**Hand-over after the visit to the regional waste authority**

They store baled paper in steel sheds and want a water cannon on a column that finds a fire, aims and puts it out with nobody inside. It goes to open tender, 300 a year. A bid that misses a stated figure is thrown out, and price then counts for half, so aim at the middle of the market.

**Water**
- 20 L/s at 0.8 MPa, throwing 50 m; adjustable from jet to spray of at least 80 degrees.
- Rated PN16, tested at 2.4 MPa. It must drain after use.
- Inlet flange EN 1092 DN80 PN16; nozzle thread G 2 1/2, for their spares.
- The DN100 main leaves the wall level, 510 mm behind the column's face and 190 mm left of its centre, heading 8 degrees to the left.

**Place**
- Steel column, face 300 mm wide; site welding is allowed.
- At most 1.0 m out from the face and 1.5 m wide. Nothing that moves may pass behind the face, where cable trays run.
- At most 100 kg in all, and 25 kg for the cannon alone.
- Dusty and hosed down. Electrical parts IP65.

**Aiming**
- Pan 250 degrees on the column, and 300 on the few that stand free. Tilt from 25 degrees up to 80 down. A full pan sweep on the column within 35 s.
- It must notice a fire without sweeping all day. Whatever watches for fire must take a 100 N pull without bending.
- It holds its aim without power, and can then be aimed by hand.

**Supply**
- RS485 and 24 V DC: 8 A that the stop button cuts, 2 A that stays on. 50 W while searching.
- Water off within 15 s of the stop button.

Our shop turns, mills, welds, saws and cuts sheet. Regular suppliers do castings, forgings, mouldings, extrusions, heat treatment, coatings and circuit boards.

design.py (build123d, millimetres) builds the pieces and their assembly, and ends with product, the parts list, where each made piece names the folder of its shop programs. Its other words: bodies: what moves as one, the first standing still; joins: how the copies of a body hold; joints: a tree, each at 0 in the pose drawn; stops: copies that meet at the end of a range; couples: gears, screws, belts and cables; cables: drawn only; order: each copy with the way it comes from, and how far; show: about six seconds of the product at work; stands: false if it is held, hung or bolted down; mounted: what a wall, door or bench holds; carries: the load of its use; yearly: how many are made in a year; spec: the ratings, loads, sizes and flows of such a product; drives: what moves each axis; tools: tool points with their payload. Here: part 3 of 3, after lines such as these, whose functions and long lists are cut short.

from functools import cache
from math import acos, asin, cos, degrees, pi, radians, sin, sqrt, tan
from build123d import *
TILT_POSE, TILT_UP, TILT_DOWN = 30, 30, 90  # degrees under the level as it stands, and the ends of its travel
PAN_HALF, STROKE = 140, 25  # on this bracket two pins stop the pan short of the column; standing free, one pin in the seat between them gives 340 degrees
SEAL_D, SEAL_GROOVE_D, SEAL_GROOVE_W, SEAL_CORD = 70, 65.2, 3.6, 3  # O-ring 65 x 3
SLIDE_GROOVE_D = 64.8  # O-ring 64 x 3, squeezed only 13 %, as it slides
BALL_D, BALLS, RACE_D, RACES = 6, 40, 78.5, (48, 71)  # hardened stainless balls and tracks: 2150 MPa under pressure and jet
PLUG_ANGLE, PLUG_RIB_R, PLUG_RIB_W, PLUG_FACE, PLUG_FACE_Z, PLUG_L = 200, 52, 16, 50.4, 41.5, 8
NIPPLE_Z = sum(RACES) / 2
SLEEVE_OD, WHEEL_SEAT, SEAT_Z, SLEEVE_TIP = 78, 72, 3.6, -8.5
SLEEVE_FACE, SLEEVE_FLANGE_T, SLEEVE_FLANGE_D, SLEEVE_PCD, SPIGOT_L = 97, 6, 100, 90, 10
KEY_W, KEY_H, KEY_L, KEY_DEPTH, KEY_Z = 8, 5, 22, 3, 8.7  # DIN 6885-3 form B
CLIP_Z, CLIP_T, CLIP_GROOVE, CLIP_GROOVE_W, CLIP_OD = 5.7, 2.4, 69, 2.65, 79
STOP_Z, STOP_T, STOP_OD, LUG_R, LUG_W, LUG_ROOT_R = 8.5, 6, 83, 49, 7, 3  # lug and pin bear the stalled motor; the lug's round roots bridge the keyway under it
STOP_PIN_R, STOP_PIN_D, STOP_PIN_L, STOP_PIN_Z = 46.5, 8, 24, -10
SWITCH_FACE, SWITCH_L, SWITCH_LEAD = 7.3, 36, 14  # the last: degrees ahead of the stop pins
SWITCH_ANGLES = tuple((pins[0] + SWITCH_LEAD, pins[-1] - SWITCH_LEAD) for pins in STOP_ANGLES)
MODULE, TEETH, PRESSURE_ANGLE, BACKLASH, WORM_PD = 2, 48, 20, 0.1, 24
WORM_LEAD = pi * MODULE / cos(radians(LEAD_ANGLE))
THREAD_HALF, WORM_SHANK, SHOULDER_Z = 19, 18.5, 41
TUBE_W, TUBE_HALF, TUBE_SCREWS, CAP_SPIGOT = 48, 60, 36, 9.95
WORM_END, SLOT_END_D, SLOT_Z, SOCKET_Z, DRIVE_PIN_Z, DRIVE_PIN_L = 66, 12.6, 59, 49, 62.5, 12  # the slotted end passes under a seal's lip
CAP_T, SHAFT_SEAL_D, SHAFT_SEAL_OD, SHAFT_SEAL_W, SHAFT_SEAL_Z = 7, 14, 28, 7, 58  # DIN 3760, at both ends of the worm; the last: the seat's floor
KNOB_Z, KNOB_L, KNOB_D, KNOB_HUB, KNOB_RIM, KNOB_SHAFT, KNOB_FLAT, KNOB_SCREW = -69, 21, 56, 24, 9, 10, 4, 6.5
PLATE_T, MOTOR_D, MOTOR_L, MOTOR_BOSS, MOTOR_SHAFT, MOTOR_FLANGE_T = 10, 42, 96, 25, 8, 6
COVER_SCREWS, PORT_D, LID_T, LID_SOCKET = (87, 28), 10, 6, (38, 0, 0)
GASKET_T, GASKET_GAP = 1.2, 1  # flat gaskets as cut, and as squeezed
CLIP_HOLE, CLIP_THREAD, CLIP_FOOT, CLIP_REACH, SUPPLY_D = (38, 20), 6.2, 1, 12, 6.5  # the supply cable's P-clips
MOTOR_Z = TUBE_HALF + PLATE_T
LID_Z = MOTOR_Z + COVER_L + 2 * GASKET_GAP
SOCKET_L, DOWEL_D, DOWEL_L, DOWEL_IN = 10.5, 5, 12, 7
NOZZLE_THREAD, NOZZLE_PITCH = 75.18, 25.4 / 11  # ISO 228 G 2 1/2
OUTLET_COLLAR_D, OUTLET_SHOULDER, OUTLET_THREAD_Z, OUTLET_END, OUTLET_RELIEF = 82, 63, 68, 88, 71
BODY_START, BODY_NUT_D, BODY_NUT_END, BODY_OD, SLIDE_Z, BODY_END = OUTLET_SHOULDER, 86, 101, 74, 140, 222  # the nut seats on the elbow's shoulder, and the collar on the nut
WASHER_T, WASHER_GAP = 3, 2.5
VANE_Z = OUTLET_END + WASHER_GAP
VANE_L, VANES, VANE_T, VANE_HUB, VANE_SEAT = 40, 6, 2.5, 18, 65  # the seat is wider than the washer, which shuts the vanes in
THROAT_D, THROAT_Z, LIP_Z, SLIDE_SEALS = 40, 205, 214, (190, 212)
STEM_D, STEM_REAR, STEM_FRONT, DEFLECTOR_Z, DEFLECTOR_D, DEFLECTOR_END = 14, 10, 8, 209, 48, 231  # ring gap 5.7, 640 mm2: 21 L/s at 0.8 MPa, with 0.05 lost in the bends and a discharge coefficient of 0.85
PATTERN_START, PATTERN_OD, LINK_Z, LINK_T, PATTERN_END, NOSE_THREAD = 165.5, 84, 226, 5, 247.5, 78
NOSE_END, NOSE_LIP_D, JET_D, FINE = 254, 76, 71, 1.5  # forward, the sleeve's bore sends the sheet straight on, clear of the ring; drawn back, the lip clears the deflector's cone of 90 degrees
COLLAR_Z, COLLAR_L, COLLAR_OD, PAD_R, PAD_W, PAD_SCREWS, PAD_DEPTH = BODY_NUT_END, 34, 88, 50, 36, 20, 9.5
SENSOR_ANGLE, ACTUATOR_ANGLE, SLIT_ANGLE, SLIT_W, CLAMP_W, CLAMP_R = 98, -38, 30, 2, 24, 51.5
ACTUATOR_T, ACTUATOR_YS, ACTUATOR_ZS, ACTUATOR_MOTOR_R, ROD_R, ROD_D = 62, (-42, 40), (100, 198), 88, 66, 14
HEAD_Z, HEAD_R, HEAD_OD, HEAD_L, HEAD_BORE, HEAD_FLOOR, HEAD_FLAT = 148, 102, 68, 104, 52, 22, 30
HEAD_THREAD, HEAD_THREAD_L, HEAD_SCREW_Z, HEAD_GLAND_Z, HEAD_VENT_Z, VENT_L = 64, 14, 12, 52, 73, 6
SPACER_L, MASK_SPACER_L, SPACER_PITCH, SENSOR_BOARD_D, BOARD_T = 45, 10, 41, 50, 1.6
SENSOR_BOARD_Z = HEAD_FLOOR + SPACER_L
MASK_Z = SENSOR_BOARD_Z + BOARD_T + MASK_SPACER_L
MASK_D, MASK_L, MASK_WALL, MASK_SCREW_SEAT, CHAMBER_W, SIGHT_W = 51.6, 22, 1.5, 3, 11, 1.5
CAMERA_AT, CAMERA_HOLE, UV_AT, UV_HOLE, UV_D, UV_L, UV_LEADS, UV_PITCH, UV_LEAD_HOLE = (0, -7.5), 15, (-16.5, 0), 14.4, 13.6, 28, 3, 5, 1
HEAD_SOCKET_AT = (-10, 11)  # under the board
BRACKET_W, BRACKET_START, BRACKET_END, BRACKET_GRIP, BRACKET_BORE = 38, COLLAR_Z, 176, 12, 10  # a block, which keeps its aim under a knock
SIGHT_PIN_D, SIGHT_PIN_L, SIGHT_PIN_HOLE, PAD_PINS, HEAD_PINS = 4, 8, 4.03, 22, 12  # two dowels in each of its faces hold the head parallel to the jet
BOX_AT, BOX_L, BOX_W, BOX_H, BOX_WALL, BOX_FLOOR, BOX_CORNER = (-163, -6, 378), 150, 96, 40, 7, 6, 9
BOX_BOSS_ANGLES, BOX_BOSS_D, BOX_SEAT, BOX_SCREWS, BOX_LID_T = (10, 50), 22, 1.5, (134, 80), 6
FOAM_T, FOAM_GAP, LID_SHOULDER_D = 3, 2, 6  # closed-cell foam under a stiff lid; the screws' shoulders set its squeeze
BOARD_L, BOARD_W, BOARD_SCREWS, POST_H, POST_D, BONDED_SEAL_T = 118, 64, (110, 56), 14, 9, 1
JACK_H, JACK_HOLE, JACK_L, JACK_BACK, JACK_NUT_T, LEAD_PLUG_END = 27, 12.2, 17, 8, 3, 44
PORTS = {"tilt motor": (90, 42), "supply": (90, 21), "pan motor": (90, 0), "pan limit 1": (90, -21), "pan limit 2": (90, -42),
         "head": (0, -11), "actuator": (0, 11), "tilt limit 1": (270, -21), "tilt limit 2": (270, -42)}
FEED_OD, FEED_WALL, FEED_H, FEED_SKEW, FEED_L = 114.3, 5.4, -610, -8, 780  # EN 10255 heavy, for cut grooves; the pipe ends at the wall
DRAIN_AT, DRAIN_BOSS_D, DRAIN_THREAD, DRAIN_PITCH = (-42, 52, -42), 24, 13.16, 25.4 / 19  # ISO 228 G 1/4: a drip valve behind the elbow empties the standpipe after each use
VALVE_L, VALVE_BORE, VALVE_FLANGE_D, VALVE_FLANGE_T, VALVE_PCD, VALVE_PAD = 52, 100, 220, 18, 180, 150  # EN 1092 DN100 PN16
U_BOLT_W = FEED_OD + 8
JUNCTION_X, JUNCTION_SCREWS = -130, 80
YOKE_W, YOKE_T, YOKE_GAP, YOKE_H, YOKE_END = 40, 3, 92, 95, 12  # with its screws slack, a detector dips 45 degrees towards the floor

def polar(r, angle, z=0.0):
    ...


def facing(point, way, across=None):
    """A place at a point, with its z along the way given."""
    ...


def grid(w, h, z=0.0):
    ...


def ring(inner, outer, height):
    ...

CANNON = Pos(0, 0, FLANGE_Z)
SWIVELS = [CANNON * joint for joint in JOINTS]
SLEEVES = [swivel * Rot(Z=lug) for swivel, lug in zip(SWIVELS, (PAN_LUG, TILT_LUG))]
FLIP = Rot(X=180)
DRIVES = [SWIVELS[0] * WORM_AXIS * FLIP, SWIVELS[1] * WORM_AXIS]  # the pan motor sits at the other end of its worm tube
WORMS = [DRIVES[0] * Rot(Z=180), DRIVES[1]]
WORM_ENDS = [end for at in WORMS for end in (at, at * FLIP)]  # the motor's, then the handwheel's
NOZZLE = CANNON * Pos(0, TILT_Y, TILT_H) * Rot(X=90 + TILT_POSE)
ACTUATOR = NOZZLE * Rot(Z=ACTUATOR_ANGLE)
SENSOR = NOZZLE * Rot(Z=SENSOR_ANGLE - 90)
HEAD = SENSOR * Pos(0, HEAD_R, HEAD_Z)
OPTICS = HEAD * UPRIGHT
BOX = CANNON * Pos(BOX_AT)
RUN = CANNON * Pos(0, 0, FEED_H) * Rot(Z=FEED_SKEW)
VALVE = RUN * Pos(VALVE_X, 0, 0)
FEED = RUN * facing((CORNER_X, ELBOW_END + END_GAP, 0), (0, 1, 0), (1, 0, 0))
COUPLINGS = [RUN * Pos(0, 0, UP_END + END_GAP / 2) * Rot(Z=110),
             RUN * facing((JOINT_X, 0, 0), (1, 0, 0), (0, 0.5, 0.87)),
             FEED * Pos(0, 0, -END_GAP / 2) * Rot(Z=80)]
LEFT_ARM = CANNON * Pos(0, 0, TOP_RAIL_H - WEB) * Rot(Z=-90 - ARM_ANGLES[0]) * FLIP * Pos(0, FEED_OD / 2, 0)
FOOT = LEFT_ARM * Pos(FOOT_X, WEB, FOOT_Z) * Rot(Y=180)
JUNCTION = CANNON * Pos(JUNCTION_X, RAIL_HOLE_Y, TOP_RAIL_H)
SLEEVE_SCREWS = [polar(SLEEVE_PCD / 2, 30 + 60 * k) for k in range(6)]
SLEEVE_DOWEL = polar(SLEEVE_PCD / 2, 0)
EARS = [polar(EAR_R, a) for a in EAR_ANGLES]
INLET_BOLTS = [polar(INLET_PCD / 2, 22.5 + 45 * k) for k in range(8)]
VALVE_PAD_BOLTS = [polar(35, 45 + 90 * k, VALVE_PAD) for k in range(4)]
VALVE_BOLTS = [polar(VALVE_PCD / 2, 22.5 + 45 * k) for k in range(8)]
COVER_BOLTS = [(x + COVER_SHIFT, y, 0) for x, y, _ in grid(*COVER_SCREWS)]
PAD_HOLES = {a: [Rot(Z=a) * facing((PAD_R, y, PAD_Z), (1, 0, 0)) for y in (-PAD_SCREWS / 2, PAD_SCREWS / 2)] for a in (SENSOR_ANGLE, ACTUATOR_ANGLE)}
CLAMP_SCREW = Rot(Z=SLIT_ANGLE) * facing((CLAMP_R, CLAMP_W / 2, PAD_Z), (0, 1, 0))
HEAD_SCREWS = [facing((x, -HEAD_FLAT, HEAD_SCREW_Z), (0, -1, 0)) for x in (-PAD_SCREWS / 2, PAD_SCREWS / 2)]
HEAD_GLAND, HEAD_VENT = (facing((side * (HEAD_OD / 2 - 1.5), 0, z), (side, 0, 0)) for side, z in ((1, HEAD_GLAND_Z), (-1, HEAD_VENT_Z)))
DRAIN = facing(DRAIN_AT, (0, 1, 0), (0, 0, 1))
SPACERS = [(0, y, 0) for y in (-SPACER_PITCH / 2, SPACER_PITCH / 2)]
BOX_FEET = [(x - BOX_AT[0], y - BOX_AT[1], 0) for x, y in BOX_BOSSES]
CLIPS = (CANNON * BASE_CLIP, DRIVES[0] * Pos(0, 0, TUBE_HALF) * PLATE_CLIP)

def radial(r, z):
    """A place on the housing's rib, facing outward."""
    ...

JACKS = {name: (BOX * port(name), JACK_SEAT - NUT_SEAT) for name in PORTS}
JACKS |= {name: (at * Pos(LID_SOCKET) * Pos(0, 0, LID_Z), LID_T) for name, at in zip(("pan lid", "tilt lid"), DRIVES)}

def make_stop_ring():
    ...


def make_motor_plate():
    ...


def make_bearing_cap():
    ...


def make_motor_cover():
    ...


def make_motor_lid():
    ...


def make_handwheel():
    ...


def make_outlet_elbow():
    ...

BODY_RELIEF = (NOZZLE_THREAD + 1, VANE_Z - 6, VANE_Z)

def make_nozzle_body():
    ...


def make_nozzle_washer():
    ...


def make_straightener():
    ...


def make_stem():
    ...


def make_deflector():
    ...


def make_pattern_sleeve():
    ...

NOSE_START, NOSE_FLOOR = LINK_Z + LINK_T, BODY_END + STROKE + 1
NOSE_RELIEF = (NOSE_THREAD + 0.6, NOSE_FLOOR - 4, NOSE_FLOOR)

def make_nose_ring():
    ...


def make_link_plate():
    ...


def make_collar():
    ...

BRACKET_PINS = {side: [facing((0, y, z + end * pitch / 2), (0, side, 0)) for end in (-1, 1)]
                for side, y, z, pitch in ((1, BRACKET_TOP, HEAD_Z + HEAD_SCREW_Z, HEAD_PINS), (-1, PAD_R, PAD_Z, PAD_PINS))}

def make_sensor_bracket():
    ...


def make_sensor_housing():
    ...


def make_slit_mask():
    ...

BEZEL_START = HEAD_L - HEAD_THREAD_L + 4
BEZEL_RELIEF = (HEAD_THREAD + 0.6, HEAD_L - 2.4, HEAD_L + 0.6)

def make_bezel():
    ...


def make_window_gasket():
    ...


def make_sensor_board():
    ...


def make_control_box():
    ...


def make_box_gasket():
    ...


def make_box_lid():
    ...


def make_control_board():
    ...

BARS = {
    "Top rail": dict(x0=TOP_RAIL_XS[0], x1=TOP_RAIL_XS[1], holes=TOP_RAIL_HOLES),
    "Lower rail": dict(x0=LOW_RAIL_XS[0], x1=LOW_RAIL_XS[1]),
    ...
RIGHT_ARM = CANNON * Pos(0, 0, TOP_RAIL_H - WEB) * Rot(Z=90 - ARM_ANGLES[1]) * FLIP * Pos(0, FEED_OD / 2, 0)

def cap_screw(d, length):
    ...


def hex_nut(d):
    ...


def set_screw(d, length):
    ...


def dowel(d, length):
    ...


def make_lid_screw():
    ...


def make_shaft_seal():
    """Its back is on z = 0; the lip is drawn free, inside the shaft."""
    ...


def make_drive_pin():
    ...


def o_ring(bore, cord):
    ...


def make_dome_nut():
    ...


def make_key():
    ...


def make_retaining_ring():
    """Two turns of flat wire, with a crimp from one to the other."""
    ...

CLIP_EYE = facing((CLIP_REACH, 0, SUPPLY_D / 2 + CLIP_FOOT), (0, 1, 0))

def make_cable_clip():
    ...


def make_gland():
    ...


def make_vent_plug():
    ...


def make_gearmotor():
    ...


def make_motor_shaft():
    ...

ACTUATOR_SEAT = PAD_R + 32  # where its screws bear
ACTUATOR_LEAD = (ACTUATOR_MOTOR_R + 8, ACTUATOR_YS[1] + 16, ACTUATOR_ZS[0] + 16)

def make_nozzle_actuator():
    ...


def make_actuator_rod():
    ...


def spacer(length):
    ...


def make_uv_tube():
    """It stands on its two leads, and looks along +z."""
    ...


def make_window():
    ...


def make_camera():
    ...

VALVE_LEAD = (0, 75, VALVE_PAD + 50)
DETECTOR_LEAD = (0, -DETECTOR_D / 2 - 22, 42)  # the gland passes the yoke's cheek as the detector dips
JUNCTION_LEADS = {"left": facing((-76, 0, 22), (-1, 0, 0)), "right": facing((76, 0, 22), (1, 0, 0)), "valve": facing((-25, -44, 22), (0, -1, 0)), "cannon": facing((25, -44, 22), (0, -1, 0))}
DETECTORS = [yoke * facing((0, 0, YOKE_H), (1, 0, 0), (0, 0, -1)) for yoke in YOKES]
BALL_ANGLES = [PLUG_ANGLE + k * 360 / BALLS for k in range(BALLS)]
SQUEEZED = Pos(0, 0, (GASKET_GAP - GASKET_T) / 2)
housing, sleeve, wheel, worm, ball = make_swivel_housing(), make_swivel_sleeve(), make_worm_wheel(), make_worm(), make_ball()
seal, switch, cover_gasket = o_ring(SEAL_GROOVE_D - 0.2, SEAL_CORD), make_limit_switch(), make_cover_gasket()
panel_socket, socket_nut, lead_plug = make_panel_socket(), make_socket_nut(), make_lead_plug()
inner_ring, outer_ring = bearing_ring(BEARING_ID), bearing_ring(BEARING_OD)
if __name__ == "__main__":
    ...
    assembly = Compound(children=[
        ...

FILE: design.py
        *[at * Pos(x, y, SLEEVE_FACE - SLEEVE_FLANGE_T) * FLIP * cap_screw(5, 16) for at in SLEEVES for x, y, _ in SLEEVE_SCREWS],  # Sleeve screw
        *[at * Pos(*SLEEVE_DOWEL[:2], SLEEVE_FACE + DOWEL_IN - DOWEL_L) * dowel(DOWEL_D, DOWEL_L) for at in SLEEVES],  # Sleeve dowel
        *[at * Pos(WHEEL_SEAT / 2 - KEY_DEPTH, 0, KEY_Z) * make_key() for at in SLEEVES],  # Key
        *[at * wheel for at in SLEEVES],  # Worm wheel
        *[at * Pos(0, 0, STOP_Z) * make_stop_ring() for at in SLEEVES],  # Stop ring
        *[at * Pos(0, 0, CLIP_Z) * make_retaining_ring() for at in SLEEVES],  # Retaining ring
        *[at * worm for at in WORMS],  # Worm
        *[end * Pos(0, 0, SHOULDER_Z) * inner_ring for end in WORM_ENDS],  # Bearing inner ring
        *[end * Pos(0, 0, SHOULDER_Z) * outer_ring for end in WORM_ENDS],  # Bearing outer ring
        *[end * Pos(0, 0, SHAFT_SEAL_Z) * make_shaft_seal() for end in WORM_ENDS],  # Shaft seal
        *[at * FLIP * Pos(0, 0, TUBE_HALF) * make_bearing_cap() for at in WORMS],  # Bearing cap
        *[at * FLIP * Pos(p) * cap_screw(5, 16) for at in WORMS for p in grid(TUBE_SCREWS, TUBE_SCREWS, TUBE_HALF + CAP_T)],  # Cap screw
        *[at * Pos(0, 0, KNOB_Z) * FLIP * make_handwheel() for at in WORMS],  # Handwheel
        *[at * facing((KNOB_FLAT + 8, 0, KNOB_Z - KNOB_SCREW), (1, 0, 0)) * set_screw(5, 8) for at in WORMS],  # Handwheel screw
        *[at * Pos(0, 0, TUBE_HALF) * make_motor_plate() for at in DRIVES],  # Motor plate
        *[at * Pos(0, 0, MOTOR_Z) * make_gearmotor() for at in DRIVES],  # Gearmotor
        *[at * Pos(0, 0, MOTOR_Z) * make_motor_shaft() for at in WORMS],  # Motor shaft
        *[at * facing((0, -DRIVE_PIN_L / 2, DRIVE_PIN_Z), (0, 1, 0)) * make_drive_pin() for at in WORMS],  # Drive pin
        *[at * Pos(p) * cap_screw(5, 25) for at in WORMS for p in grid(TUBE_SCREWS, TUBE_SCREWS, MOTOR_Z + MOTOR_FLANGE_T)],  # Motor screw
        *[at * Pos(0, 0, z) * SQUEEZED * cover_gasket for at in DRIVES for z in (MOTOR_Z, LID_Z - GASKET_GAP)],  # Cover gasket
        *[at * Pos(0, 0, MOTOR_Z + GASKET_GAP) * make_motor_cover() for at in DRIVES],  # Motor cover
        *[at * Pos(0, 0, LID_Z) * make_motor_lid() for at in DRIVES],  # Motor lid
        *[at * Pos(x, y, LID_Z + LID_T) * cap_screw(5, 120) for at in DRIVES for x, y, _ in COVER_BOLTS],  # Cover screw
        *[at * make_cable_clip() for at in CLIPS],  # Cable clip
        *[at * Pos(0, 0, CLIP_FOOT) * cap_screw(4, 6) for at in CLIPS],  # Clip screw

        BOX * make_control_box(),  # Control box-1
        *[BOX * Pos(x, y, BOX_FLOOR - BOX_SEAT) * ring(6.7, 11, BONDED_SEAL_T) for x, y, _ in BOX_FEET],  # Bonded seal
        *[BOX * Pos(x, y, BOX_FLOOR - BOX_SEAT + BONDED_SEAL_T) * cap_screw(6, 14) for x, y, _ in BOX_FEET],  # Box screw
        BOX * Pos(0, 0, POST_H) * make_control_board(),  # Control board-1
        *[BOX * Pos(p) * cap_screw(3, 8) for p in grid(*BOARD_SCREWS, POST_H + BOARD_T)],  # Board screw
        *[at * panel_socket for at, _ in JACKS.values()],  # Panel socket
        *[at * Pos(0, 0, wall) * socket_nut for at, wall in JACKS.values()],  # Socket nut
        *[at * lead_plug for at, _ in JACKS.values()],  # Lead plug
        BOX * Pos(0, 0, BOX_H + (FOAM_GAP - FOAM_T) / 2) * make_box_gasket(),  # Box gasket-1
        BOX * Pos(0, 0, BOX_H + FOAM_GAP) * make_box_lid(),  # Box lid-1
        *[BOX * Pos(p) * make_lid_screw() for p in grid(*BOX_SCREWS, BOX_H + FOAM_GAP + BOX_LID_T)],  # Lid screw

        NOZZLE * make_outlet_elbow(),  # Outlet elbow-1
        NOZZLE * Pos(0, 0, OUTLET_END - (WASHER_T - WASHER_GAP) / 2) * make_nozzle_washer(),  # Nozzle washer-1
        NOZZLE * make_nozzle_body(),  # Nozzle body-1
        *[NOZZLE * Pos(0, 0, VANE_Z + k * VANE_L) * Rot(Z=k * 180 / VANES) * make_straightener() for k in (0, 1)],  # Straightener
        NOZZLE * make_stem(),  # Stem-1
        NOZZLE * Pos(0, 0, VANE_Z) * FLIP * hex_nut(10),  # Stem nut-1
        NOZZLE * make_deflector(),  # Deflector-1
        NOZZLE * Pos(0, 0, DEFLECTOR_END) * make_dome_nut(),  # Deflector nut-1
        *[NOZZLE * Pos(0, 0, z) * o_ring(SLIDE_GROOVE_D - 0.4, SEAL_CORD) for z in SLIDE_SEALS],  # Slide seal
        NOZZLE * make_pattern_sleeve(),  # Pattern sleeve-1
        ACTUATOR * Pos(0, 0, LINK_Z) * make_link_plate(),  # Link plate-1
        NOZZLE * make_nose_ring(),  # Nose ring-1
        NOZZLE * make_collar(),  # Collar-1
        NOZZLE * CLAMP_SCREW * cap_screw(6, 20),  # Collar screw-1
        ACTUATOR * make_nozzle_actuator(),  # Nozzle actuator-1
        ACTUATOR * Pos(ROD_R, 0, 0) * make_actuator_rod(),  # Actuator rod-1
        *[NOZZLE * at * Pos(0, 0, ACTUATOR_SEAT - PAD_R) * cap_screw(5, 40) for at in PAD_HOLES[ACTUATOR_ANGLE]],  # Actuator screw
        ACTUATOR * Pos(ROD_R, 0, LINK_Z + LINK_T) * cap_screw(6, 14),  # Rod screw-1
        SENSOR * make_sensor_bracket(),  # Sensor bracket-1
        *[SENSOR * at * Pos(0, 0, -SIGHT_PIN_L / 2) * dowel(SIGHT_PIN_D, SIGHT_PIN_L) for pins in BRACKET_PINS.values() for at in pins],  # Bracket dowel
        *[NOZZLE * at * Pos(0, 0, BRACKET_GRIP) * cap_screw(5, 20) for at in PAD_HOLES[SENSOR_ANGLE]],  # Bracket screw
        HEAD * make_sensor_housing(),  # Sensor housing-1
        *[HEAD * at * Pos(0, 0, BRACKET_GRIP) * cap_screw(5, 20) for at in HEAD_SCREWS],  # Head screw
        HEAD * HEAD_GLAND * make_gland(),  # Head gland-1
        HEAD * HEAD_VENT * make_vent_plug(),  # Vent plug-1
        *[OPTICS * Pos(x, y, HEAD_FLOOR) * spacer(SPACER_L) for x, y, _ in SPACERS],  # Spacer
        OPTICS * Pos(0, 0, SENSOR_BOARD_Z) * make_sensor_board(),  # Sensor board-1
        OPTICS * Pos(*CAMERA_AT, SENSOR_BOARD_Z + BOARD_T) * make_camera(),  # Camera-1
        OPTICS * Pos(*UV_AT, SENSOR_BOARD_Z + BOARD_T) * make_uv_tube(),  # UV tube-1
        *[OPTICS * Pos(x, y, SENSOR_BOARD_Z + BOARD_T) * spacer(MASK_SPACER_L) for x, y, _ in SPACERS],  # Mask spacer
        OPTICS * Pos(0, 0, MASK_Z) * make_slit_mask(),  # Slit mask-1
        *[OPTICS * Pos(x, y, MASK_Z + MASK_L - MASK_SCREW_SEAT) * cap_screw(3, 25) for x, y, _ in SPACERS],  # Mask screw
        HEAD * Pos(0, 0, HEAD_L) * SQUEEZED * make_window_gasket(),  # Window gasket-1
        HEAD * Pos(0, 0, HEAD_L + GASKET_GAP) * make_window(),  # Window-1
        HEAD * make_bezel(),  # Bezel-1
    ])

RED, BLACK, BRIGHT = "#b01422 paint", "black paint", "stainless steel"
FITTING_RED, RUBBER = "#d23a22 paint", "black rubber"
A356, A6061, A6063, A5052 = "aluminium A356", "aluminium 6061-T6", "aluminium 6063-T6", "aluminium 5052-H32"
S235, A2, HARD, EPDM = "mild steel S235", "stainless steel 304", "stainless steel 420", "rubber EPDM"
MADE = {
    **{name: (S235, BLACK) for name in BARS},
    "Standpipe": (S235, "#e4e4de paint"), "Top flange": (S235, BLACK), "Feed pipe": (S235, "#9a9c88 paint"), "Flange gasket": (EPDM, RUBBER),
    "Detector arm": (A5052, "aluminium"), "Arm foot": (A6063, "aluminium"), "Yoke": (A2, BRIGHT),
    "Base": (A356, RED), "Riser": (A356, RED), "Outlet elbow": (A356, RED), "Swivel housing": (A356, RED), "Swivel sleeve": (HARD, RED),
    "Worm": ("steel C45", "blackened steel"), "Stop ring": ("wear steel 450 HB", "zinc steel"), "Felt ring": ("felt", "grey felt"),
    "Motor plate": (A6061, RED), "Bearing cap": (A6061, RED), "Motor cover": (A6063, RED), "Motor lid": (A5052, RED), "Cover gasket": (EPDM, RUBBER),
    "Handwheel": (A6061, "aluminium"), "Control box": (A356, RED), "Box lid": (A5052, RED), "Box gasket": ("foam", RUBBER), "Control board": ("FR4", "green plastic"),
    "Nozzle body": (A6061, RED), "Nozzle washer": (EPDM, RUBBER), "Straightener": (A6063, "aluminium"), "Stem": (A2, BRIGHT), "Deflector": (A2, BRIGHT),
    "Pattern sleeve": (A6061, RED), "Nose ring": ("acetal (POM)", "black plastic"), "Link plate": (A2, BRIGHT), "Collar": (A6061, RED),
    "Sensor bracket": (A6061, "aluminium"), "Sensor housing": (A6061, "aluminium"), "Bezel": (A6061, "aluminium"), "Window gasket": (EPDM, RUBBER), "Sensor board": ("FR4", "black plastic"),
    "Race ring": (HARD, BRIGHT), "Slit mask": (A6061, "#26262a paint"),
}

STANDARD = {
    "Coupling bolt": "ISO4017 M10x45", "Coupling nut": "ISO4032 M10", "Valve bolt": "ISO4017 M16x110", "Valve nut": "ISO4032 M16", "U-bolt nut": "ISO4032 M8", "Pad bolt": "ISO4017 M8x25",
    "Junction screw": "ISO4762 M5x12", "Arm bolt": "ISO4017 M10x25", "Arm nut": "ISO4032 M10", "Arm pin": "ISO2338 6x12", "Yoke bolt": "ISO4017 M8x20", "Yoke nut": "ISO4032 M8",
    "Foot bolt": "ISO4017 M8x20", "Foot nut": "ISO4032 M8", "Detector screw": "ISO4762 M6x12", "Flange washer": "ISO7089 M16", "Flange bolt": "ISO4017 M16x65", "Flange nut": "ISO4032 M16",
    "Housing screw": "ISO4762 M6x35", "Clip screw": "ISO4762 M4x6", "Ball": "BALL 6", "Sleeve screw": "ISO4762 M5x16",
    "Sleeve dowel": "ISO2338 5x12", "Ring pin": "ISO2338 4x12", "Bracket dowel": "ISO2338 4x8", "Cap screw": "ISO4762 M5x16",
    "Handwheel screw": "ISO4026 M5x8", "Motor screw": "ISO4762 M5x25", "Cover screw": "ISO4762 M5x120",
    "Head gland": "GLAND M12", "Box screw": "ISO4762 M6x14", "Board screw": "ISO4762 M3x8",
    "Stem nut": "ISO4032 M10", "Deflector nut": "DIN1587 M8", "Collar screw": "ISO4762 M6x20", "Actuator screw": "ISO4762 M5x40",
    "Rod screw": "ISO4762 M6x14", "Bracket screw": "ISO4762 M5x20", "Head screw": "ISO4762 M5x20", "Mask screw": "ISO4762 M3x25",
}
GEARMOTOR = "DC gear motor 24 V 1.7 A 30 W, 80 rpm, 2.5 N m, square flange, with Hall encoder"
LINEAR = "linear actuator 24 V DC 20 W, 750 N, 25 mm stroke, self-locking, with end switches, IP66"
THRUST_BEARING = "angular contact ball bearing 7002 A, 15 x 32 x 9"
BUTTERFLY = "wafer butterfly valve DN100 PN16, EPDM seat, stainless disc"
QUARTER_TURN = "quarter-turn valve actuator 24 V DC 20 W, 50 N m, with end switches and handwheel, IP67"


def thread(d, pitch, start, end, male=False):
    return {"male": male, "d": d, "pitch": pitch, "from": list(start), "to": list(end)}


def unit(name, material, finish, grams, *threads, **more):
    return {"bought": name, "material": material, "finish": finish, "grams": grams, **({"threads": list(threads)} if threads else {}), **more}


pieces = {name: {"folder": name.lower().replace(" ", "_"), "material": material, "finish": finish} for name, (material, finish) in MADE.items()}
pieces |= {name: {"bought": size, "material": A2, "finish": BRIGHT} for name, size in STANDARD.items()}
pieces |= {name: {"bought": f"ORING {size}", "material": "rubber NBR", "finish": RUBBER} for name, size in (("Sleeve seal", "65x3"), ("Slide seal", "64x3"))}
pieces |= {
    "Flanged elbow": unit("drain elbow 90 DN100, grooved end and PN16 flange, tapped G 1/4", "ductile iron", FITTING_RED, 6300,
                          thread(DRAIN_THREAD, DRAIN_PITCH, DRAIN_AT, (DRAIN * Pos(0, 0, -13)).position)),
    "Drip valve": unit("automatic ball drip valve G 1/4, PN16, shuts over 0.5 bar", "brass CW617N", "brass", 40, thread(DRAIN_THREAD, DRAIN_PITCH, (0, 0, 0), (0, 0, -10), True)),
    "Grooved elbow": unit("grooved elbow 90 DN100, short", "ductile iron", FITTING_RED, 2400),
    "Flange adapter": unit("grooved flange adapter DN100 PN16", "ductile iron", FITTING_RED, 4200),
    "Coupling half": unit("half housing of a rigid grooved pipe clamp DN100", "ductile iron", FITTING_RED, 800),
    "Coupling gasket": unit("EPDM gasket for a grooved joint DN100", EPDM, RUBBER, 100),
    "Valve body": unit(BUTTERFLY, "ductile iron", "#141c3c paint", 3400),
    "Valve seat": unit(BUTTERFLY, EPDM, RUBBER, 260),
    "Valve disc": unit(BUTTERFLY, A2, BRIGHT, 850),
    "Valve gearbox": unit(QUARTER_TURN, "aluminium A380", BLACK, 1700, *[thread(8, 1.25, p, (*p[:2], VALVE_PAD + 16)) for p in VALVE_PAD_BOLTS]),
    "Valve output": unit(QUARTER_TURN, "steel C45", "steel", 110),
    "Valve motor": unit(QUARTER_TURN, "aluminium A380", "#2c4c94 paint", 2100),
    "U-bolt": unit("U-bolt M8 for DN100 pipe", A2, BRIGHT, 135, *[thread(8, 1.25, (s * U_BOLT_W / 2, 0, -FEED_OD / 2 - 18), (s * U_BOLT_W / 2, 0, -FEED_OD / 2 + 10), True) for s in (-1, 1)]),
    "Junction box": unit("junction box IP66 with terminals, four glands and a 16-pole socket, 24 V 10 A", "aluminium A380", "grey paint", 420,
                         *[thread(5, 0.8, (s * JUNCTION_SCREWS / 2, 0, 0), (s * JUNCTION_SCREWS / 2, 0, 10)) for s in (-1, 1)]),
    "Flame detector": unit("infrared flame detector 24 V DC 1 W, IP66", A2, BRIGHT, 1400, *[thread(6, 1, (0, s * YOKE_GAP / 2, 0), (0, s * (YOKE_GAP / 2 - 13), 0)) for s in (-1, 1)]),
    "Limit switch": unit("inductive proximity switch M8x1, NPN, 24 V DC, 2 mm", A2, BRIGHT, 14, thread(8, 1, (0, 0, 0), (0, 0, SWITCH_L - 4), True)),
    "Ball plug": unit("screw plug DIN 908 M8x1", A2, BRIGHT, 5, thread(8, 1, (0, 0, 0), (0, 0, -PLUG_L), True)),
    "Grease nipple": unit("grease nipple DIN 71412 A M6", A2, BRIGHT, 3, thread(6, 1, (0, 0, 0), (0, 0, -5.5), True)),
    "Worm wheel": unit("throated worm wheel, module 2, 48 teeth, for a right-hand worm of one start, bore 72 H7 with keyway", "phosphor bronze", "bronze", 440),
    "Bearing inner ring": unit(THRUST_BEARING, HARD, BRIGHT, 11),
    "Bearing outer ring": unit(THRUST_BEARING, HARD, BRIGHT, 20),
    "Shaft seal": unit("radial lip seal DIN 3760 A 14 x 28 x 7", "rubber NBR", RUBBER, 5),
    "Key": unit("parallel key DIN 6885-3 B 8x5x22", "steel C45", "steel", 7),
    "Retaining ring": unit("spiral retaining ring for shaft 72, groove 69 x 2.65", "spring steel", "blackened steel", 22, flexible=True),
    "Stop pin": unit("hardened dowel pin with inside thread ISO 8735 8 m6 x 24", "bearing steel 100Cr6", "steel", 9),
    "Drive pin": unit("slotted spring pin ISO 8752 3 x 12", "spring steel", "blackened steel", 0.5),
    "Bonded seal": unit("bonded sealing washer M6, 6.7 x 11 x 1", A2, BRIGHT, 0.4),
    "Lid screw": unit("socket shoulder screw M4, shoulder 6 x 8", A2, BRIGHT, 5, thread(4, 0.7, (0, 0, -BOX_LID_T - FOAM_GAP), (0, 0, -BOX_LID_T - FOAM_GAP - 8), True)),
    "Panel socket": unit("keyed panel socket M12x1, rear mounting, with seal and plugged tail, 4 poles of 6 A and 4 for signals, IP67", "brass C360", "nickel", 12,
                         thread(12, 1, (0, 0, 0), (0, 0, JACK_L), True)),
    "Socket nut": unit("flat nut M12x1 for a panel socket", "brass C360", "nickel", 2, thread(12, 1, (0, 0, 0), (0, 0, JACK_NUT_T))),
    "Lead plug": unit("keyed cable plug M12x1, moulded on its lead, 4 poles of 6 A and 4 for signals, IP67", "TPU", "light grey plastic", 10, thread(12, 1, (0, 0, JACK_L - 7), (0, 0, JACK_L))),
    "Vent plug": unit("breather plug M12x1.5 with membrane, IP67", A2, BRIGHT, 12, thread(12, 1.5, (0, 0, 0), (0, 0, -VENT_L), True)),
    "Cable clip": unit("P-clip for a cable of 6.5, rubber lined, hole M4", A2, BRIGHT, 2),
    "Gearmotor": unit(GEARMOTOR, "steel C45", "steel", 620),
    "Motor shaft": unit(GEARMOTOR, "steel C45", "steel", 15),
    "Nozzle actuator": unit(LINEAR, "aluminium A380", "#8c1420 paint", 760),
    "Actuator rod": unit(LINEAR, A2, BRIGHT, 60, thread(6, 1, (0, 0, LINK_Z), (0, 0, LINK_Z - 15))),
    **{name: unit(f"hexagon spacer M3x{length}, male and female", "brass C360", "brass", grams, thread(3, 0.5, (0, 0, 0), (0, 0, -6), True), thread(3, 0.5, (0, 0, length), (0, 0, length - 7)))
       for name, length, grams in (("Spacer", SPACER_L, 10), ("Mask spacer", MASK_SPACER_L, 2))},
    "UV tube": unit("solar-blind ultraviolet flame tube, head-on, 185 to 260 nm, 350 V", "glass", "clear", 4),
    "Camera": unit("miniature video camera module 5 V 0.4 W with M12 lens", "ABS", "black plastic", 8),
    "Window": unit("sapphire window 60 x 3", "glass", "clear", 34),
}
pieces["Ball"]["material"] = HARD
for name in ("Nozzle body", "Pattern sleeve"):
    pieces[name]["inside"] = "#26262a paint"  # the dark grey of the hard-anodised bores, which aren't painted
for name in ("Sensor housing", "Bezel"):
    pieces[name]["inside"] = "#26262a paint"  # matt black, against stray light
pieces["Outlet elbow"]["threads"] = [thread(NOZZLE_THREAD, NOZZLE_PITCH, (0, 0, OUTLET_THREAD_Z), (0, 0, OUTLET_END), True)]
pieces["Nozzle body"]["threads"] = [thread(NOZZLE_THREAD, NOZZLE_PITCH, (0, 0, BODY_START), (0, 0, BODY_RELIEF[1]))]
pieces["Pattern sleeve"]["threads"] = [thread(NOSE_THREAD, FINE, (0, 0, NOSE_START), (0, 0, PATTERN_END), True)]
pieces["Nose ring"]["threads"] = [thread(NOSE_THREAD, FINE, (0, 0, NOSE_START), (0, 0, NOSE_RELIEF[1]))]
pieces["Sensor housing"]["threads"] = [thread(HEAD_THREAD, FINE, (0, 0, BEZEL_START), (0, 0, HEAD_L), True)]
pieces["Bezel"]["threads"] = [thread(HEAD_THREAD, FINE, (0, 0, BEZEL_START), (0, 0, BEZEL_RELIEF[1]))]


def spot(place, x=0.0, y=0.0, z=0.0):
    return [round(v, 3) for v in (place * Pos(x, y, z)).position]


def way(place, x=0.0, y=0.0, z=1.0):
    return [round(v, 5) for v in ((place * Pos(x, y, z)).position - place.position).normalized()]


def copies(name, count, group=0):
    return [f"{name}-{group * count + k + 1}" for k in range(count)]


def put(names, direction=None, travel=None, **more):
    return {"put": [names] if isinstance(names, str) else names, **({"from": direction, "travel": travel} if direction else {}), **more}


def each(names, places, direction, travel, centre, aside=200):
    """Puts copies that stand round a part one by one: in from the side, then along their axis."""
    along = Vector(direction)
    outward = [(v - along * v.dot(along)).normalized() for v in (place.position - centre.position for place in places)]
    return [put(name, path=[list(along * travel), list(out * aside)]) for name, out in zip(names, outward)]


def group(name, steps, direction, travel, **more):
    """Builds the steps aside, and puts them in as one."""
    return [{"group": name, "steps": steps}, put("@" + name, direction, travel, **more)]


def socket_steps(name):
    n, at = list(JACKS).index(name) + 1, JACKS[name][0]
    return [put(f"Panel socket-{n}", path=[list(Vector(way(at, z=-1)) * 20), list(Vector(way(at, 0, 1, 0)) * 50)]), put(f"Socket nut-{n}", way(at), 20)]


def swivel_steps(k):
    """Builds swivel k (0 pan, 1 tilt) and its drive onto the base or the outlet elbow."""
    n, at, drive = k + 1, SWIVELS[k], DRIVES[k]
    tip, motor, knob, outward = way(at, z=-1), way(drive), way(drive, z=-1), way(at * radial(1, 0))
    rings = lambda end: [f"Bearing {side} ring-{2 * k + end}" for side in ("inner", "outer")]
    steps = [put(f"Sleeve dowel-{n}", tip, 15),
             *group(f"sleeve {n}", [put(f"Swivel sleeve-{n}"), put(f"Sleeve seal-{2 * k + 1}", tip, 12), put(f"Sleeve seal-{2 * k + 2}", way(at), 12),
                                    put(f"Key-{n}", way(SLEEVES[k], 1, 0, 0), 15)], tip, 20),
             put(copies("Sleeve screw", 6, k), tip, 120),
             *group(f"housing {n}", [put(f"Swivel housing-{n}"), put(f"Felt ring-{n}", tip, 85), put(f"Ring pin-{n}", outward, 20), put(f"Race ring-{n}", tip, 80)], tip, 110)]
    for i in sorted(range(BALLS), key=lambda i: abs(i - BALLS / 2)):
        back = (PLUG_ANGLE - BALL_ANGLES[i] + 180) % 360 - 180
        rolled = {"turn": {"at": spot(at), "axis": way(at), "angle": back}} if back else {}
        steps.append(put([f"Ball-{(2 * k + row) * BALLS + i + 1}" for row in (0, 1)], outward, 25, **rolled))
    return steps + [
        put([*copies("Ball plug", 2, k), f"Grease nipple-{n}"], outward, 20),
        put(f"Worm wheel-{n}", tip, 45), put(f"Stop ring-{n}", tip, 30), put(f"Retaining ring-{n}", tip, 25),
        *group(f"worm {n}", [put(f"Worm-{n}"), put(rings(2), knob, 55)], knob, 135, lead=WORM_LEAD, at=spot(drive)),
        *group(f"cap {n}", [put(f"Bearing cap-{n}"), put(f"Shaft seal-{2 * k + 2}", motor, 15)], knob, 45), put(copies("Cap screw", 4, k), knob, 25),
        put(rings(1), motor, 30),  # pressed to its shoulder while the worm's other end is backed up
        put(f"Handwheel-{n}", knob, 30), put(f"Handwheel screw-{n}", way(WORMS[k], 1, 0, 0), 25),
        *group(f"plate {n}", [put(f"Motor plate-{n}"), put(f"Shaft seal-{2 * k + 1}", knob, 15)], motor, 25),
        *group(f"motor {n}", [put([f"Gearmotor-{n}", f"Motor shaft-{n}"]), put(f"Drive pin-{n}", way(WORMS[k], 0, 1, 0), 30)], motor, 30),
        put(copies("Motor screw", 4, k), motor, 120), put(f"Cover gasket-{2 * k + 1}", motor, 110), put(f"Motor cover-{n}", motor, 110),
        put(f"Cover gasket-{2 * k + 2}", motor, 10), *group(f"lid {n}", [put(f"Motor lid-{n}"), *socket_steps(("pan lid", "tilt lid")[k])], motor, 15),
        put(copies("Cover screw", 4, k), motor, 130)]


def coupling_steps(k):
    at = COUPLINGS[k]
    along_pipe = Vector(way(at)) * (20, 0, 70)[k]  # where a flange is in the way, the halves slide along the pipe to their grooves
    paths = [[list(v) for v in (out * 16, along_pipe, out * 64) if v.length] for out in (Vector(way(at, 0, s, 0)) for s in (1, -1))]
    return [put(f"Coupling half-{2 * k + 1}", path=paths[0]), put(f"Coupling half-{2 * k + 2}", path=paths[1]),
            put(copies("Coupling bolt", 2, k), way(at, 0, 1, 0), 50), put(copies("Coupling nut", 2, k), way(at, 0, -1, 0), 20)]


def detector_steps(k):
    n, side, outward = k + 1, lambda s: way(DETECTORS[k], 0, s, 0), way(FOOT, 0, 1, 0)
    arm = [put(f"Detector arm-{n}"), put(f"Arm pin-{n}", BELOW, 15), put(f"Yoke-{n}", ABOVE, 20), put(f"Yoke bolt-{n}", ABOVE, 120), put(f"Yoke nut-{n}", BELOW, 20)]
    bolt = [put(f"Arm bolt-{n}", ABOVE, 35), put(f"Arm nut-{n}", BELOW, 50)]
    on_rail = [*group("right detector arm", arm, ABOVE, 30), *bolt]
    on_cleat = [*group("left detector arm", [*arm, put("Arm foot-1", BELOW, 70), *bolt], outward, 70),
                put(copies("Foot bolt", 2), outward, 60), put(copies("Foot nut", 2), path=[list(Vector(outward) * -11), [0, 0, -60]])]
    return [*(on_cleat, on_rail)[k], put(f"Flame detector-{n}", way(DETECTORS[k]), 90),
            put(f"Detector screw-{2 * k + 1}", side(-1), 20), put(f"Detector screw-{2 * k + 2}", side(1), 20)]


ABOVE, BELOW, AHEAD, BEHIND = [0, 0, 1], [0, 0, -1], way(NOZZLE), way(NOZZLE, z=-1)
UPSTREAM, DOWNSTREAM, WALLWARD = way(RUN, -1, 0, 0), way(RUN, 1, 0, 0), way(FEED)
# Each housing is warmed to take its race ring. Tracks, bearings, felt and seals are greased, and each mesh is packed with synthetic worm-gear grease.
# The collar is turned until the level slit lies along the tilt axis, and clamped. Thread locker goes on the screws and nuts of cannon and detector arms,
# on nozzle body, nose ring and bezel, and liquid gasket on the housings' three joint faces; neither is listed as a join
order = [
    {"group": "bracket", "steps": [
        put("Standpipe-1"), put("Top flange-1", ABOVE, 20), put("Left arm-1", way(LEFT_ARM, 0, 1, 0), 60), put("Right arm-1", way(RIGHT_ARM, 0, 1, 0), 60),
        put("Top rail-1", [0, 1, 0], 60), put("Brace-1", BELOW, 70), put("Strut-1", [0, 1, 0], 30), put("Lower rail-1", [0, 1, 0], 60)]},
    put("@bracket"),
    put("Coupling gasket-1", BELOW, 25),
    put("Flanged elbow-1", BELOW, 25), *coupling_steps(0),
    *group("valve", [put(["Valve body-1", "Valve seat-1", "Valve disc-1"]), put(["Valve gearbox-1", "Valve output-1", "Valve motor-1"], ABOVE, 25),
                     *each(copies("Pad bolt", 4), [VALVE * Pos(p) for p in VALVE_PAD_BOLTS], BELOW, 27, VALVE)], UPSTREAM, 120),
    put("Flange adapter-1", UPSTREAM, 20), put(copies("Valve bolt", 8), UPSTREAM, 130),
    *[step for k in (0, 7, 3, 4, 1, 2, 5, 6) for step in each([f"Valve nut-{k + 1}"], [VALVE * Pos(0, -VALVE_BOLTS[k][1], 0)], DOWNSTREAM, 22.5, VALVE)],
    put("Drip valve-1", way(RUN * DRAIN), 15),
    put("Coupling gasket-2", UPSTREAM, 25), put("Grooved elbow-1", UPSTREAM, 25), *coupling_steps(1),
    put("Coupling gasket-3", WALLWARD, 25), put("Feed pipe-1", WALLWARD, 25), *coupling_steps(2),
    put("Pipe rest-1", BELOW, 20), put("U-bolt-1", ABOVE, 140), put(copies("U-bolt nut", 2), BELOW, 50),
    put("Junction box-1", ABOVE, 20), *[put(screw, path=[[0, 0, -20], [0, -120, 0]]) for screw in copies("Junction screw", 2)],
    put("Flange gasket-1", ABOVE, 10),
    *group("cannon", [
        put("Base-1"), *swivel_steps(0),
        *[step for n, at in enumerate(CLIPS, 1) for step in (put(f"Cable clip-{n}", way(at), 10), put(f"Clip screw-{n}", way(at), 15))],
        *group("riser", [put("Riser-1"), *[put(copies("Stop pin", 2, k), way(at), 25) for k, at in enumerate(SWIVELS)]], ABOVE, 45),
        *each(copies("Housing screw", 4), [SWIVELS[0] * Pos(p) for p in EARS], BELOW, 90, SWIVELS[0]),
        *group("tilt swivel", [put("Outlet elbow-1"), *swivel_steps(1)], way(SWIVELS[1]), 20),
        *each(copies("Housing screw", 4, 1), [SWIVELS[1] * Pos(p) for p in EARS], way(SWIVELS[1]), 90, SWIVELS[1]),
        *[put(copies("Limit switch", 2, k), way(at, z=-1), 25) for k, at in enumerate(SWIVELS)],
        put("Control box-1", ABOVE, 30), put(copies("Bonded seal", 2), ABOVE, 40), put(copies("Box screw", 2), ABOVE, 55),
        *[step for name in PORTS for step in socket_steps(name)], put("Control board-1", ABOVE, 40), put(copies("Board screw", 4), ABOVE, 40),
        put("Box gasket-1", ABOVE, 10), put("Box lid-1", ABOVE, 10), put(copies("Lid screw", 4), ABOVE, 25),
        *group("nozzle", [
            put("Nozzle body-1"), put("Straightener-2", BEHIND, 110), put("Straightener-1", BEHIND, 70), put("Stem-1", AHEAD, 150), put("Stem nut-1", BEHIND, 30),
            put("Deflector-1", AHEAD, 35), put("Deflector nut-1", AHEAD, 15), put("Nozzle washer-1", BEHIND, 30)], AHEAD, 25),
        put("Collar-1", AHEAD, 150), put("Collar screw-1", way(NOZZLE * CLAMP_SCREW), 30), put("Slide seal-1", AHEAD, 45), put("Slide seal-2", AHEAD, 25),
        put("Pattern sleeve-1", AHEAD, 85), put(["Nozzle actuator-1", "Actuator rod-1"], way(ACTUATOR, 1, 0, 0), 20),
        put(copies("Actuator screw", 2), way(ACTUATOR, 1, 0, 0), 65), put("Link plate-1", AHEAD, 25), put("Nose ring-1", AHEAD, 25), put("Rod screw-1", AHEAD, 25),
        *group("sensor head", [
            put("Sensor housing-1"), put("Head gland-1", way(HEAD * HEAD_GLAND), 15), put("Vent plug-1", way(HEAD * HEAD_VENT), 15), put(copies("Spacer", 2), AHEAD, 95),
            *group("sensor board", [put("Sensor board-1"), put(["Camera-1", "UV tube-1"], AHEAD, 10)], AHEAD, 45), put(copies("Mask spacer", 2), AHEAD, 45),
            put("Slit mask-1", AHEAD, 30), put(copies("Mask screw", 2), AHEAD, 35),
            put("Window gasket-1", AHEAD, 10), put("Window-1", AHEAD, 10), put("Bezel-1", AHEAD, 25),
            *group("sensor bracket", [put("Sensor bracket-1"), *[put(copies("Bracket dowel", 2, k), way(SENSOR, 0, side, 0), 10) for k, side in enumerate(BRACKET_PINS)]], way(SENSOR, 0, -1, 0), 20),
            put(copies("Head screw", 2), way(SENSOR, 0, -1, 0), 35)], way(SENSOR, 0, 1, 0), 30),
        put(copies("Bracket screw", 2), way(SENSOR, 0, 1, 0), 35)], ABOVE, 40),
    *[step for name, direction, travel in (("Flange washer", ABOVE, 10), ("Flange bolt", ABOVE, 67), ("Flange nut", BELOW, 25))
      for step in each(copies(name, 8), [CANNON * Pos(p) for p in INLET_BOLTS], direction, travel, CANNON)],
    *[put(f"Lead plug-{n}", way(at), 12) for n, (at, _) in enumerate(JACKS.values(), 1)],
    *detector_steps(0), *detector_steps(1),
]


def on_sleeve(k):
    return [f"{name}-{k + 1}" for name in ("Swivel sleeve", "Sleeve dowel", "Key", "Worm wheel", "Stop ring", "Retaining ring")] + copies("Sleeve seal", 2, k) + copies("Sleeve screw", 6, k)


def on_worm(k):
    return [f"{name}-{k + 1}" for name in ("Worm", "Handwheel", "Handwheel screw", "Motor shaft", "Drive pin")] + copies("Bearing inner ring", 2, k)


def all_of(counts):
    return [copy for name, count in counts.items() for copy in copies(name, count)]


bodies = {
    "bracket": ["Top rail-1", "Base-1", *on_sleeve(0)],
    "turret": all_of({"Riser": 1, "Stop pin": 4, "Limit switch": 4, "Swivel housing": 2, "Race ring": 2, "Ring pin": 2, "Bonded seal": 2, "Housing screw": 8, "Ball": 4 * BALLS, "Ball plug": 4, "Grease nipple": 2,
                      "Felt ring": 2, "Bearing outer ring": 4, "Bearing cap": 2, "Cap screw": 8, "Motor plate": 2, "Gearmotor": 2, "Motor screw": 8, "Cover gasket": 4,
                      "Motor cover": 2, "Motor lid": 2, "Cover screw": 8, "Shaft seal": 4, "Control box": 1, "Box screw": 2, "Control board": 1, "Board screw": 4,
                      "Panel socket": len(JACKS), "Socket nut": len(JACKS), "Lead plug": len(JACKS), "Box gasket": 1, "Box lid": 1, "Lid screw": 4}) + ["Cable clip-2", "Clip screw-2"],
    "pan worm": on_worm(0),
    "tilt worm": on_worm(1),
    "barrel": on_sleeve(1) + all_of({"Outlet elbow": 1, "Nozzle washer": 1, "Nozzle body": 1, "Straightener": 2, "Stem": 1, "Stem nut": 1, "Deflector": 1, "Deflector nut": 1,
                                     "Slide seal": 2, "Collar": 1, "Collar screw": 1, "Nozzle actuator": 1, "Actuator screw": 2, "Sensor bracket": 1, "Bracket screw": 2,
                                     "Sensor housing": 1, "Head screw": 2, "Bracket dowel": 4, "Head gland": 1, "Vent plug": 1, "Spacer": 2, "Sensor board": 1, "Camera": 1,
                                     "UV tube": 1, "Mask spacer": 2, "Slit mask": 1, "Mask screw": 2, "Window gasket": 1, "Window": 1, "Bezel": 1}),
    "pattern sleeve": ["Pattern sleeve-1", "Link plate-1", "Nose ring-1", "Actuator rod-1", "Rod screw-1"],
    "valve disc": ["Valve disc-1", "Valve output-1"],
}


def cable(d, finish, *stations):
    """Stations are (body, point over the inlet flange) or (body, place, +1 or -1): through the place, with or against its z."""
    points = [Vector(spot(s[1]) if len(s) > 2 else spot(CANNON, *s[1])) for s in stations]
    heading = lambda k: way(stations[k][1], z=stations[k][2]) if len(stations[k]) > 2 else \
        [round(v, 3) for v in ((points[k] - points[k - 1]).normalized() + (points[k + 1] - points[k]).normalized()).normalized()]
    return {"d": d, "finish": finish, "through": [[s[0], list(p), heading(k)] for k, (s, p) in enumerate(zip(stations, points))]}


def run(body, *points):
    return [(body, p) for p in points]


def lead(name, sense):
    """The back of a plug; sense is +1 where its lead leaves it, and -1 where it arrives."""
    return "turret", JACKS[name][0] * Pos(0, 0, LEAD_PLUG_END), sense


def tail(name, *ends):
    """The cores from the back of a socket."""
    return cable(3, RUBBER, ("turret", JACKS[name][0] * Pos(0, 0, -JACK_BACK), -1), *ends)


def from_switch(k, end):
    return "turret", SWIVELS[k] * Pos(polar(STOP_PIN_R, SWITCH_ANGLES[k][end], SWITCH_FACE - SWITCH_L)), -1


def into_junction(name):
    return "bracket", JUNCTION * JUNCTION_LEADS[name], -1


def from_detector(k):
    return "bracket", DETECTORS[k] * facing(DETECTOR_LEAD, (0, -1, 0)), 1


# Rails. Both come from the wall cabinet's backed-up supply to the junction box's socket, each on its own fuse and cores.
#        Drives: 24 V DC, 8 A, through the stop button's first contact, which cuts it.
#        Valve and detectors: 24 V DC, 2 A, never cut. The stop button's second contact drops the valve's relay onto "shut", and the valve closes in 10 s.
#        5 V, 0.5 A, from converter U1 of the control board: processor, transceiver, encoders, sensor head.
#        350 V, 30 uA, from module A1 of the sensor board: the ultraviolet tube.
# Load                          driver or input                              cable
# control board, 7 A peak       drives' rail: J1, fuse F1; RS485 at U3       supply, 2 x 0.75 mm2 on two poles each, and two thin pairs
# pan motor and its encoder     bridge U4, limited to 2.9 A; J2              pan motor, 2 x 0.5 mm2 and four cores
# tilt motor and its encoder    bridge U5, limited to 2.9 A; J3              tilt motor, the same
# nozzle actuator               bridge U6, limited to 1.1 A; J4              actuator, 2 x 0.5 mm2
# slit sensors, UV tube         J5, to three inputs of processor U2          head, six cores
# camera                        J5, on to J1 and the operator's screen       the same
# four limit switches           J6 to J9                                     their own three-core leads
# valve actuator, 1 A           valve's rail: relay in the wall cabinet      valve, five cores to the junction box
# two flame detectors           valve's rail: inputs of the wall cabinet     four cores each to the junction box
# The sockets' tails are 0.33 mm2, and 0.75 for the supply. The head's lead is threaded through its gland before its inner plug is crimped.
# There are no brakes: the worms and the actuators' screws lock themselves.
PALE = "#dcdcd4 plastic"
cables = [
    # between its two clips the supply has a free loop of 360, of which half a turn round the base's neck takes 300
    cable(SUPPLY_D, PALE, ("bracket", JUNCTION * JUNCTION_LEADS["cannon"], 1), *run("bracket", (-80, 240, -88), (-15, 140, -72)), ("bracket", CLIPS[0] * CLIP_EYE, -1),
          *run("bracket", (14, 135, 48), (14, 215, 52), (10, 240, 84)), *run("turret", (6, 212, 114), (3, 135, 120)), ("turret", CLIPS[1] * CLIP_EYE, -1),
          *run("turret", (-8, 115, 245), (-60, 150, 335), (-160, 145, 392)), lead("supply", -1)),
    cable(6, PALE, lead("pan lid", 1), *run("turret", (215, 200, 205), (160, 200, 300), (0, 170, 385), (-130, 140, 404)), lead("pan motor", -1)),
    cable(6, PALE, lead("tilt lid", 1), *run("turret", (-122, -78, 68), (-160, -17, 58), (-221, 41, 70), (-305, 68, 120), (-361, 55, 200), (-335, 45, 290), (-280, 95, 368), (-230, 126, 402)),
          lead("tilt motor", -1)),
    cable(6, PALE, ("barrel", ACTUATOR * facing(ACTUATOR_LEAD, (0, 1, 0)), 1), *run("barrel", (146, -272, 266), (185, -232, 215)),
          *run("turret", (243, -109, 185), (210, -31, 210), (150, 30, 265), (55, 30, 383)), lead("actuator", -1)),
    cable(6, PALE, ("barrel", HEAD * HEAD_GLAND * Pos(0, 0, -10), 1), ("barrel", HEAD * HEAD_GLAND * Pos(0, 0, 24), 1),
          *run("barrel", (115, -400, 305)), *run("turret", (180, -215, 245), (139, -115, 262), (90, -30, 320), (25, -17, 394)), lead("head", -1)),
    cable(3, RUBBER, ("barrel", HEAD * HEAD_GLAND * Pos(0, 0, -10), -1), ("barrel", OPTICS * Pos(*HEAD_SOCKET_AT, SENSOR_BOARD_Z - 2), 1)),
    cable(3, RUBBER, from_switch(0, 0), *run("turret", (36, -15, 310), (28, 35, 352), (-10, 90, 380), (-110, 122, 401)), lead("pan limit 1", -1)),
    cable(3, RUBBER, from_switch(0, 1), *run("turret", (24, 44, 305), (-15, 76, 362), (-92, 106, 398)), lead("pan limit 2", -1)),
    cable(3, RUBBER, from_switch(1, 0), *run("turret", (-210, -148, 388), (-190, -118, 404)), lead("tilt limit 1", -1)),
    cable(3, RUBBER, from_switch(1, 1), *run("turret", (-222, -200, 362), (-228, -155, 392), (-210, -118, 404)), lead("tilt limit 2", -1)),
    *[tail(name, ("turret", JACKS[name][0] * Pos(0, -1.5, -JACK_BACK - 9), -1)) for name in PORTS],
    *[tail(name, ("turret", at * facing((MOTOR_D / 2 - 1, 0, MOTOR_Z + MOTOR_L - 22), (1, 0, 0)), -1)) for name, at in zip(("pan lid", "tilt lid"), DRIVES)],
    cable(10, RUBBER, from_detector(0), *run("bracket", (-612, 275, 2), (-566, 318, -30), (-466, 342, -60), (-330, 362, -77)), into_junction("left")),
    cable(10, RUBBER, from_detector(1), *run("bracket", (475, 150, 65), (420, 205, 15), (405, 285, -55), (330, 360, -92), (100, 371, -100)), into_junction("right")),
    cable(8, RUBBER, ("bracket", VALVE * facing(VALVE_LEAD, (0, 1, 0)), 1), *run("bracket", (-150, 170, -440), (-175, 270, -400), (-170, 270, -200), (-156, 268, -115)), into_junction("valve")),
]

WELDS = [("Top flange", "Standpipe"), ("Left arm", "Standpipe"), ("Right arm", "Standpipe"), ("Strut", "Standpipe"), ("Left arm", "Top rail"), ("Right arm", "Top rail"),
         ("Brace", "Right arm"), ("Brace", "Lower rail"), ("Strut", "Lower rail")]  # MIG fillets, leg 4
COUPLED = (("Standpipe-1", "Flanged elbow-1"), ("Flange adapter-1", "Grooved elbow-1"), ("Grooved elbow-1", "Feed pipe-1"))
PRESSURE, REACTION = 16, 800  # bar at the rating of the flanges, and newtons of the jet at its working 8 bar

product = {
    "name": "Automatic fire water cannon",
    "yearly": 300,
    "pieces": pieces,
    "bodies": bodies,
    "joins": [*[[a + "-1", b + "-1", "weld"] for a, b in WELDS],
              *[[half, end, "clamp"] for k, ends in enumerate(COUPLED) for half in copies("Coupling half", 2, k) for end in ends],
              *[[f"Race ring-{n}", f"Swivel housing-{n}", "press"] for n in (1, 2)],
              *[[pin, "Riser-1", "press"] for pin in copies("Stop pin", 4)],
              *[[f"Ring pin-{n}", f"Swivel housing-{n}", "press"] for n in (1, 2)],
              *[[f"Arm pin-{n}", f"Detector arm-{n}", "press"] for n in (1, 2)],
              *[[pin, "Sensor bracket-1", "press"] for pin in copies("Bracket dowel", 4)],
              ["Sleeve dowel-1", "Base-1", "press"], ["Sleeve dowel-2", "Outlet elbow-1", "press"],
              *[[ring_copy, f"Worm-{k + 1}", "press"] for k in (0, 1) for ring_copy in copies("Bearing inner ring", 2, k)],
              *[[seal, f"{cap}-{k + 1}", "press"] for k in (0, 1) for seal, cap in zip(copies("Shaft seal", 2, k), ("Motor plate", "Bearing cap"))],
              *[[f"Drive pin-{n}", f"Motor shaft-{n}", "press"] for n in (1, 2)],
              *[[f"Retaining ring-{n}", f"Swivel sleeve-{n}", "snap"] for n in (1, 2)],
              ["Collar-1", "Nozzle body-1", "clamp"], ["Camera-1", "Sensor board-1", "solder"], ["UV tube-1", "Sensor board-1", "solder"]],
    "joints": [
        {"name": "pan", "type": "hinge", "on": "bracket", "moves": "turret", "at": spot(SWIVELS[0], z=NIPPLE_Z), "axis": ABOVE, "range": [-PAN_HALF, PAN_HALF]},
        {"name": "tilt", "type": "hinge", "on": "turret", "moves": "barrel", "at": spot(SWIVELS[1], z=NIPPLE_Z), "axis": [-1, 0, 0], "range": [TILT_POSE - TILT_DOWN, TILT_POSE + TILT_UP]},
        {"name": "spray", "type": "slide", "on": "barrel", "moves": "pattern sleeve", "at": spot(NOZZLE, z=THROAT_Z), "axis": BEHIND, "range": [0, STROKE]},
        {"name": "valve", "type": "hinge", "on": "bracket", "moves": "valve disc", "at": spot(VALVE), "axis": ABOVE, "range": [0, 90]},
        {"name": "pan worm", "type": "hinge", "on": "turret", "moves": "pan worm", "at": spot(WORMS[0]), "axis": way(SWIVELS[0], 1, 0, 0)},
        {"name": "tilt worm", "type": "hinge", "on": "turret", "moves": "tilt worm", "at": spot(WORMS[1]), "axis": way(SWIVELS[1], 1, 0, 0)}],
    # the actuator's own end switches end the stroke, just ahead of these stops inside it
    "stops": [{"joint": "spray", "at": end, "between": ["Actuator rod-1", "Nozzle actuator-1"]} for end in (0, STROKE)],
    "couples": [{"follows": "pan worm", "drive": "pan", "ratio": TEETH, "between": ["Worm-1", "Worm wheel-1"]},
                {"follows": "tilt worm", "drive": "tilt", "ratio": -TEETH, "between": ["Worm-2", "Worm wheel-2"]}],
    # 2.5 N m x 48 x 0.4 for the greased worm (0.44 at a friction of 0.1) with its bearings and lip seals; 4.2 N m at the bridge's current limit; 80 rpm / 48
    "drives": [{"joint": "pan", "by": ["Gearmotor-1", "Motor shaft-1"], "rated": 48, "peak": 80, "speed": 10},
               {"joint": "tilt", "by": ["Gearmotor-2", "Motor shaft-2"], "rated": 48, "peak": 80, "speed": 10},
               {"joint": "spray", "by": ["Nozzle actuator-1", "Actuator rod-1"], "rated": 750, "peak": 900, "speed": 5},
               {"joint": "valve", "by": ["Valve gearbox-1", "Valve output-1"], "rated": 50, "peak": 60, "speed": 9}],
    "tools": [{"on": "Nozzle body-1", "at": spot(NOZZLE, z=BODY_END), "payload_kg": 1}],  # it carries no payload but the water in its barrel
    "cables": cables,
    "order": order,
    "show": [{"move": {"pan": -70, "tilt": 40}, "seconds": 1.2}, {"move": {"pan": 100, "tilt": 30}, "seconds": 1.8}, {"move": {"pan": 35, "tilt": -35}, "seconds": 1},
             {"move": {"valve": 90}, "seconds": 0.7}, {"move": {"spray": STROKE, "pan": 20}, "seconds": 0.7}, {"move": {"pan": 50}, "seconds": 0.6},
             {"move": {"valve": 0, "spray": 0, "pan": 0, "tilt": 0}, "seconds": 1}],
    "carries": [{"on": ["Nozzle body-1"], "newtons": REACTION, "way": BEHIND}],
    "stands": False,
    "mounted": ["Top rail-1", "Lower rail-1", "Pipe rest-1"],
    "spec": {"grams": 80000,  # an estimate: 20 kg of cannon, and 60 kg of bracket, feed, valve and detectors
             "volts": 24, "watts": 50,  # while it searches; 170 with all three motors at their limits
             "ip": 65,  # what the seals are laid out for
             "mates": [["Base-1", "PCD 160"], ["Outlet elbow-1", "G2 1/2"]],
             "loads": [{"in": name, "bar": PRESSURE} for name in ("Base-1", "Riser-1", "Outlet elbow-1", "Nozzle body-1", "Feed pipe-1")],
             "flows": [{"of": "water", "bar": 8, "in": spot(FEED, z=FEED_L - 10), "out": spot(NOZZLE, JET_D / 2 - 8, 0, NOSE_END - 4), "open": {"valve": 90}, "shut": {"valve": 0}, "bore": 5}]},
}
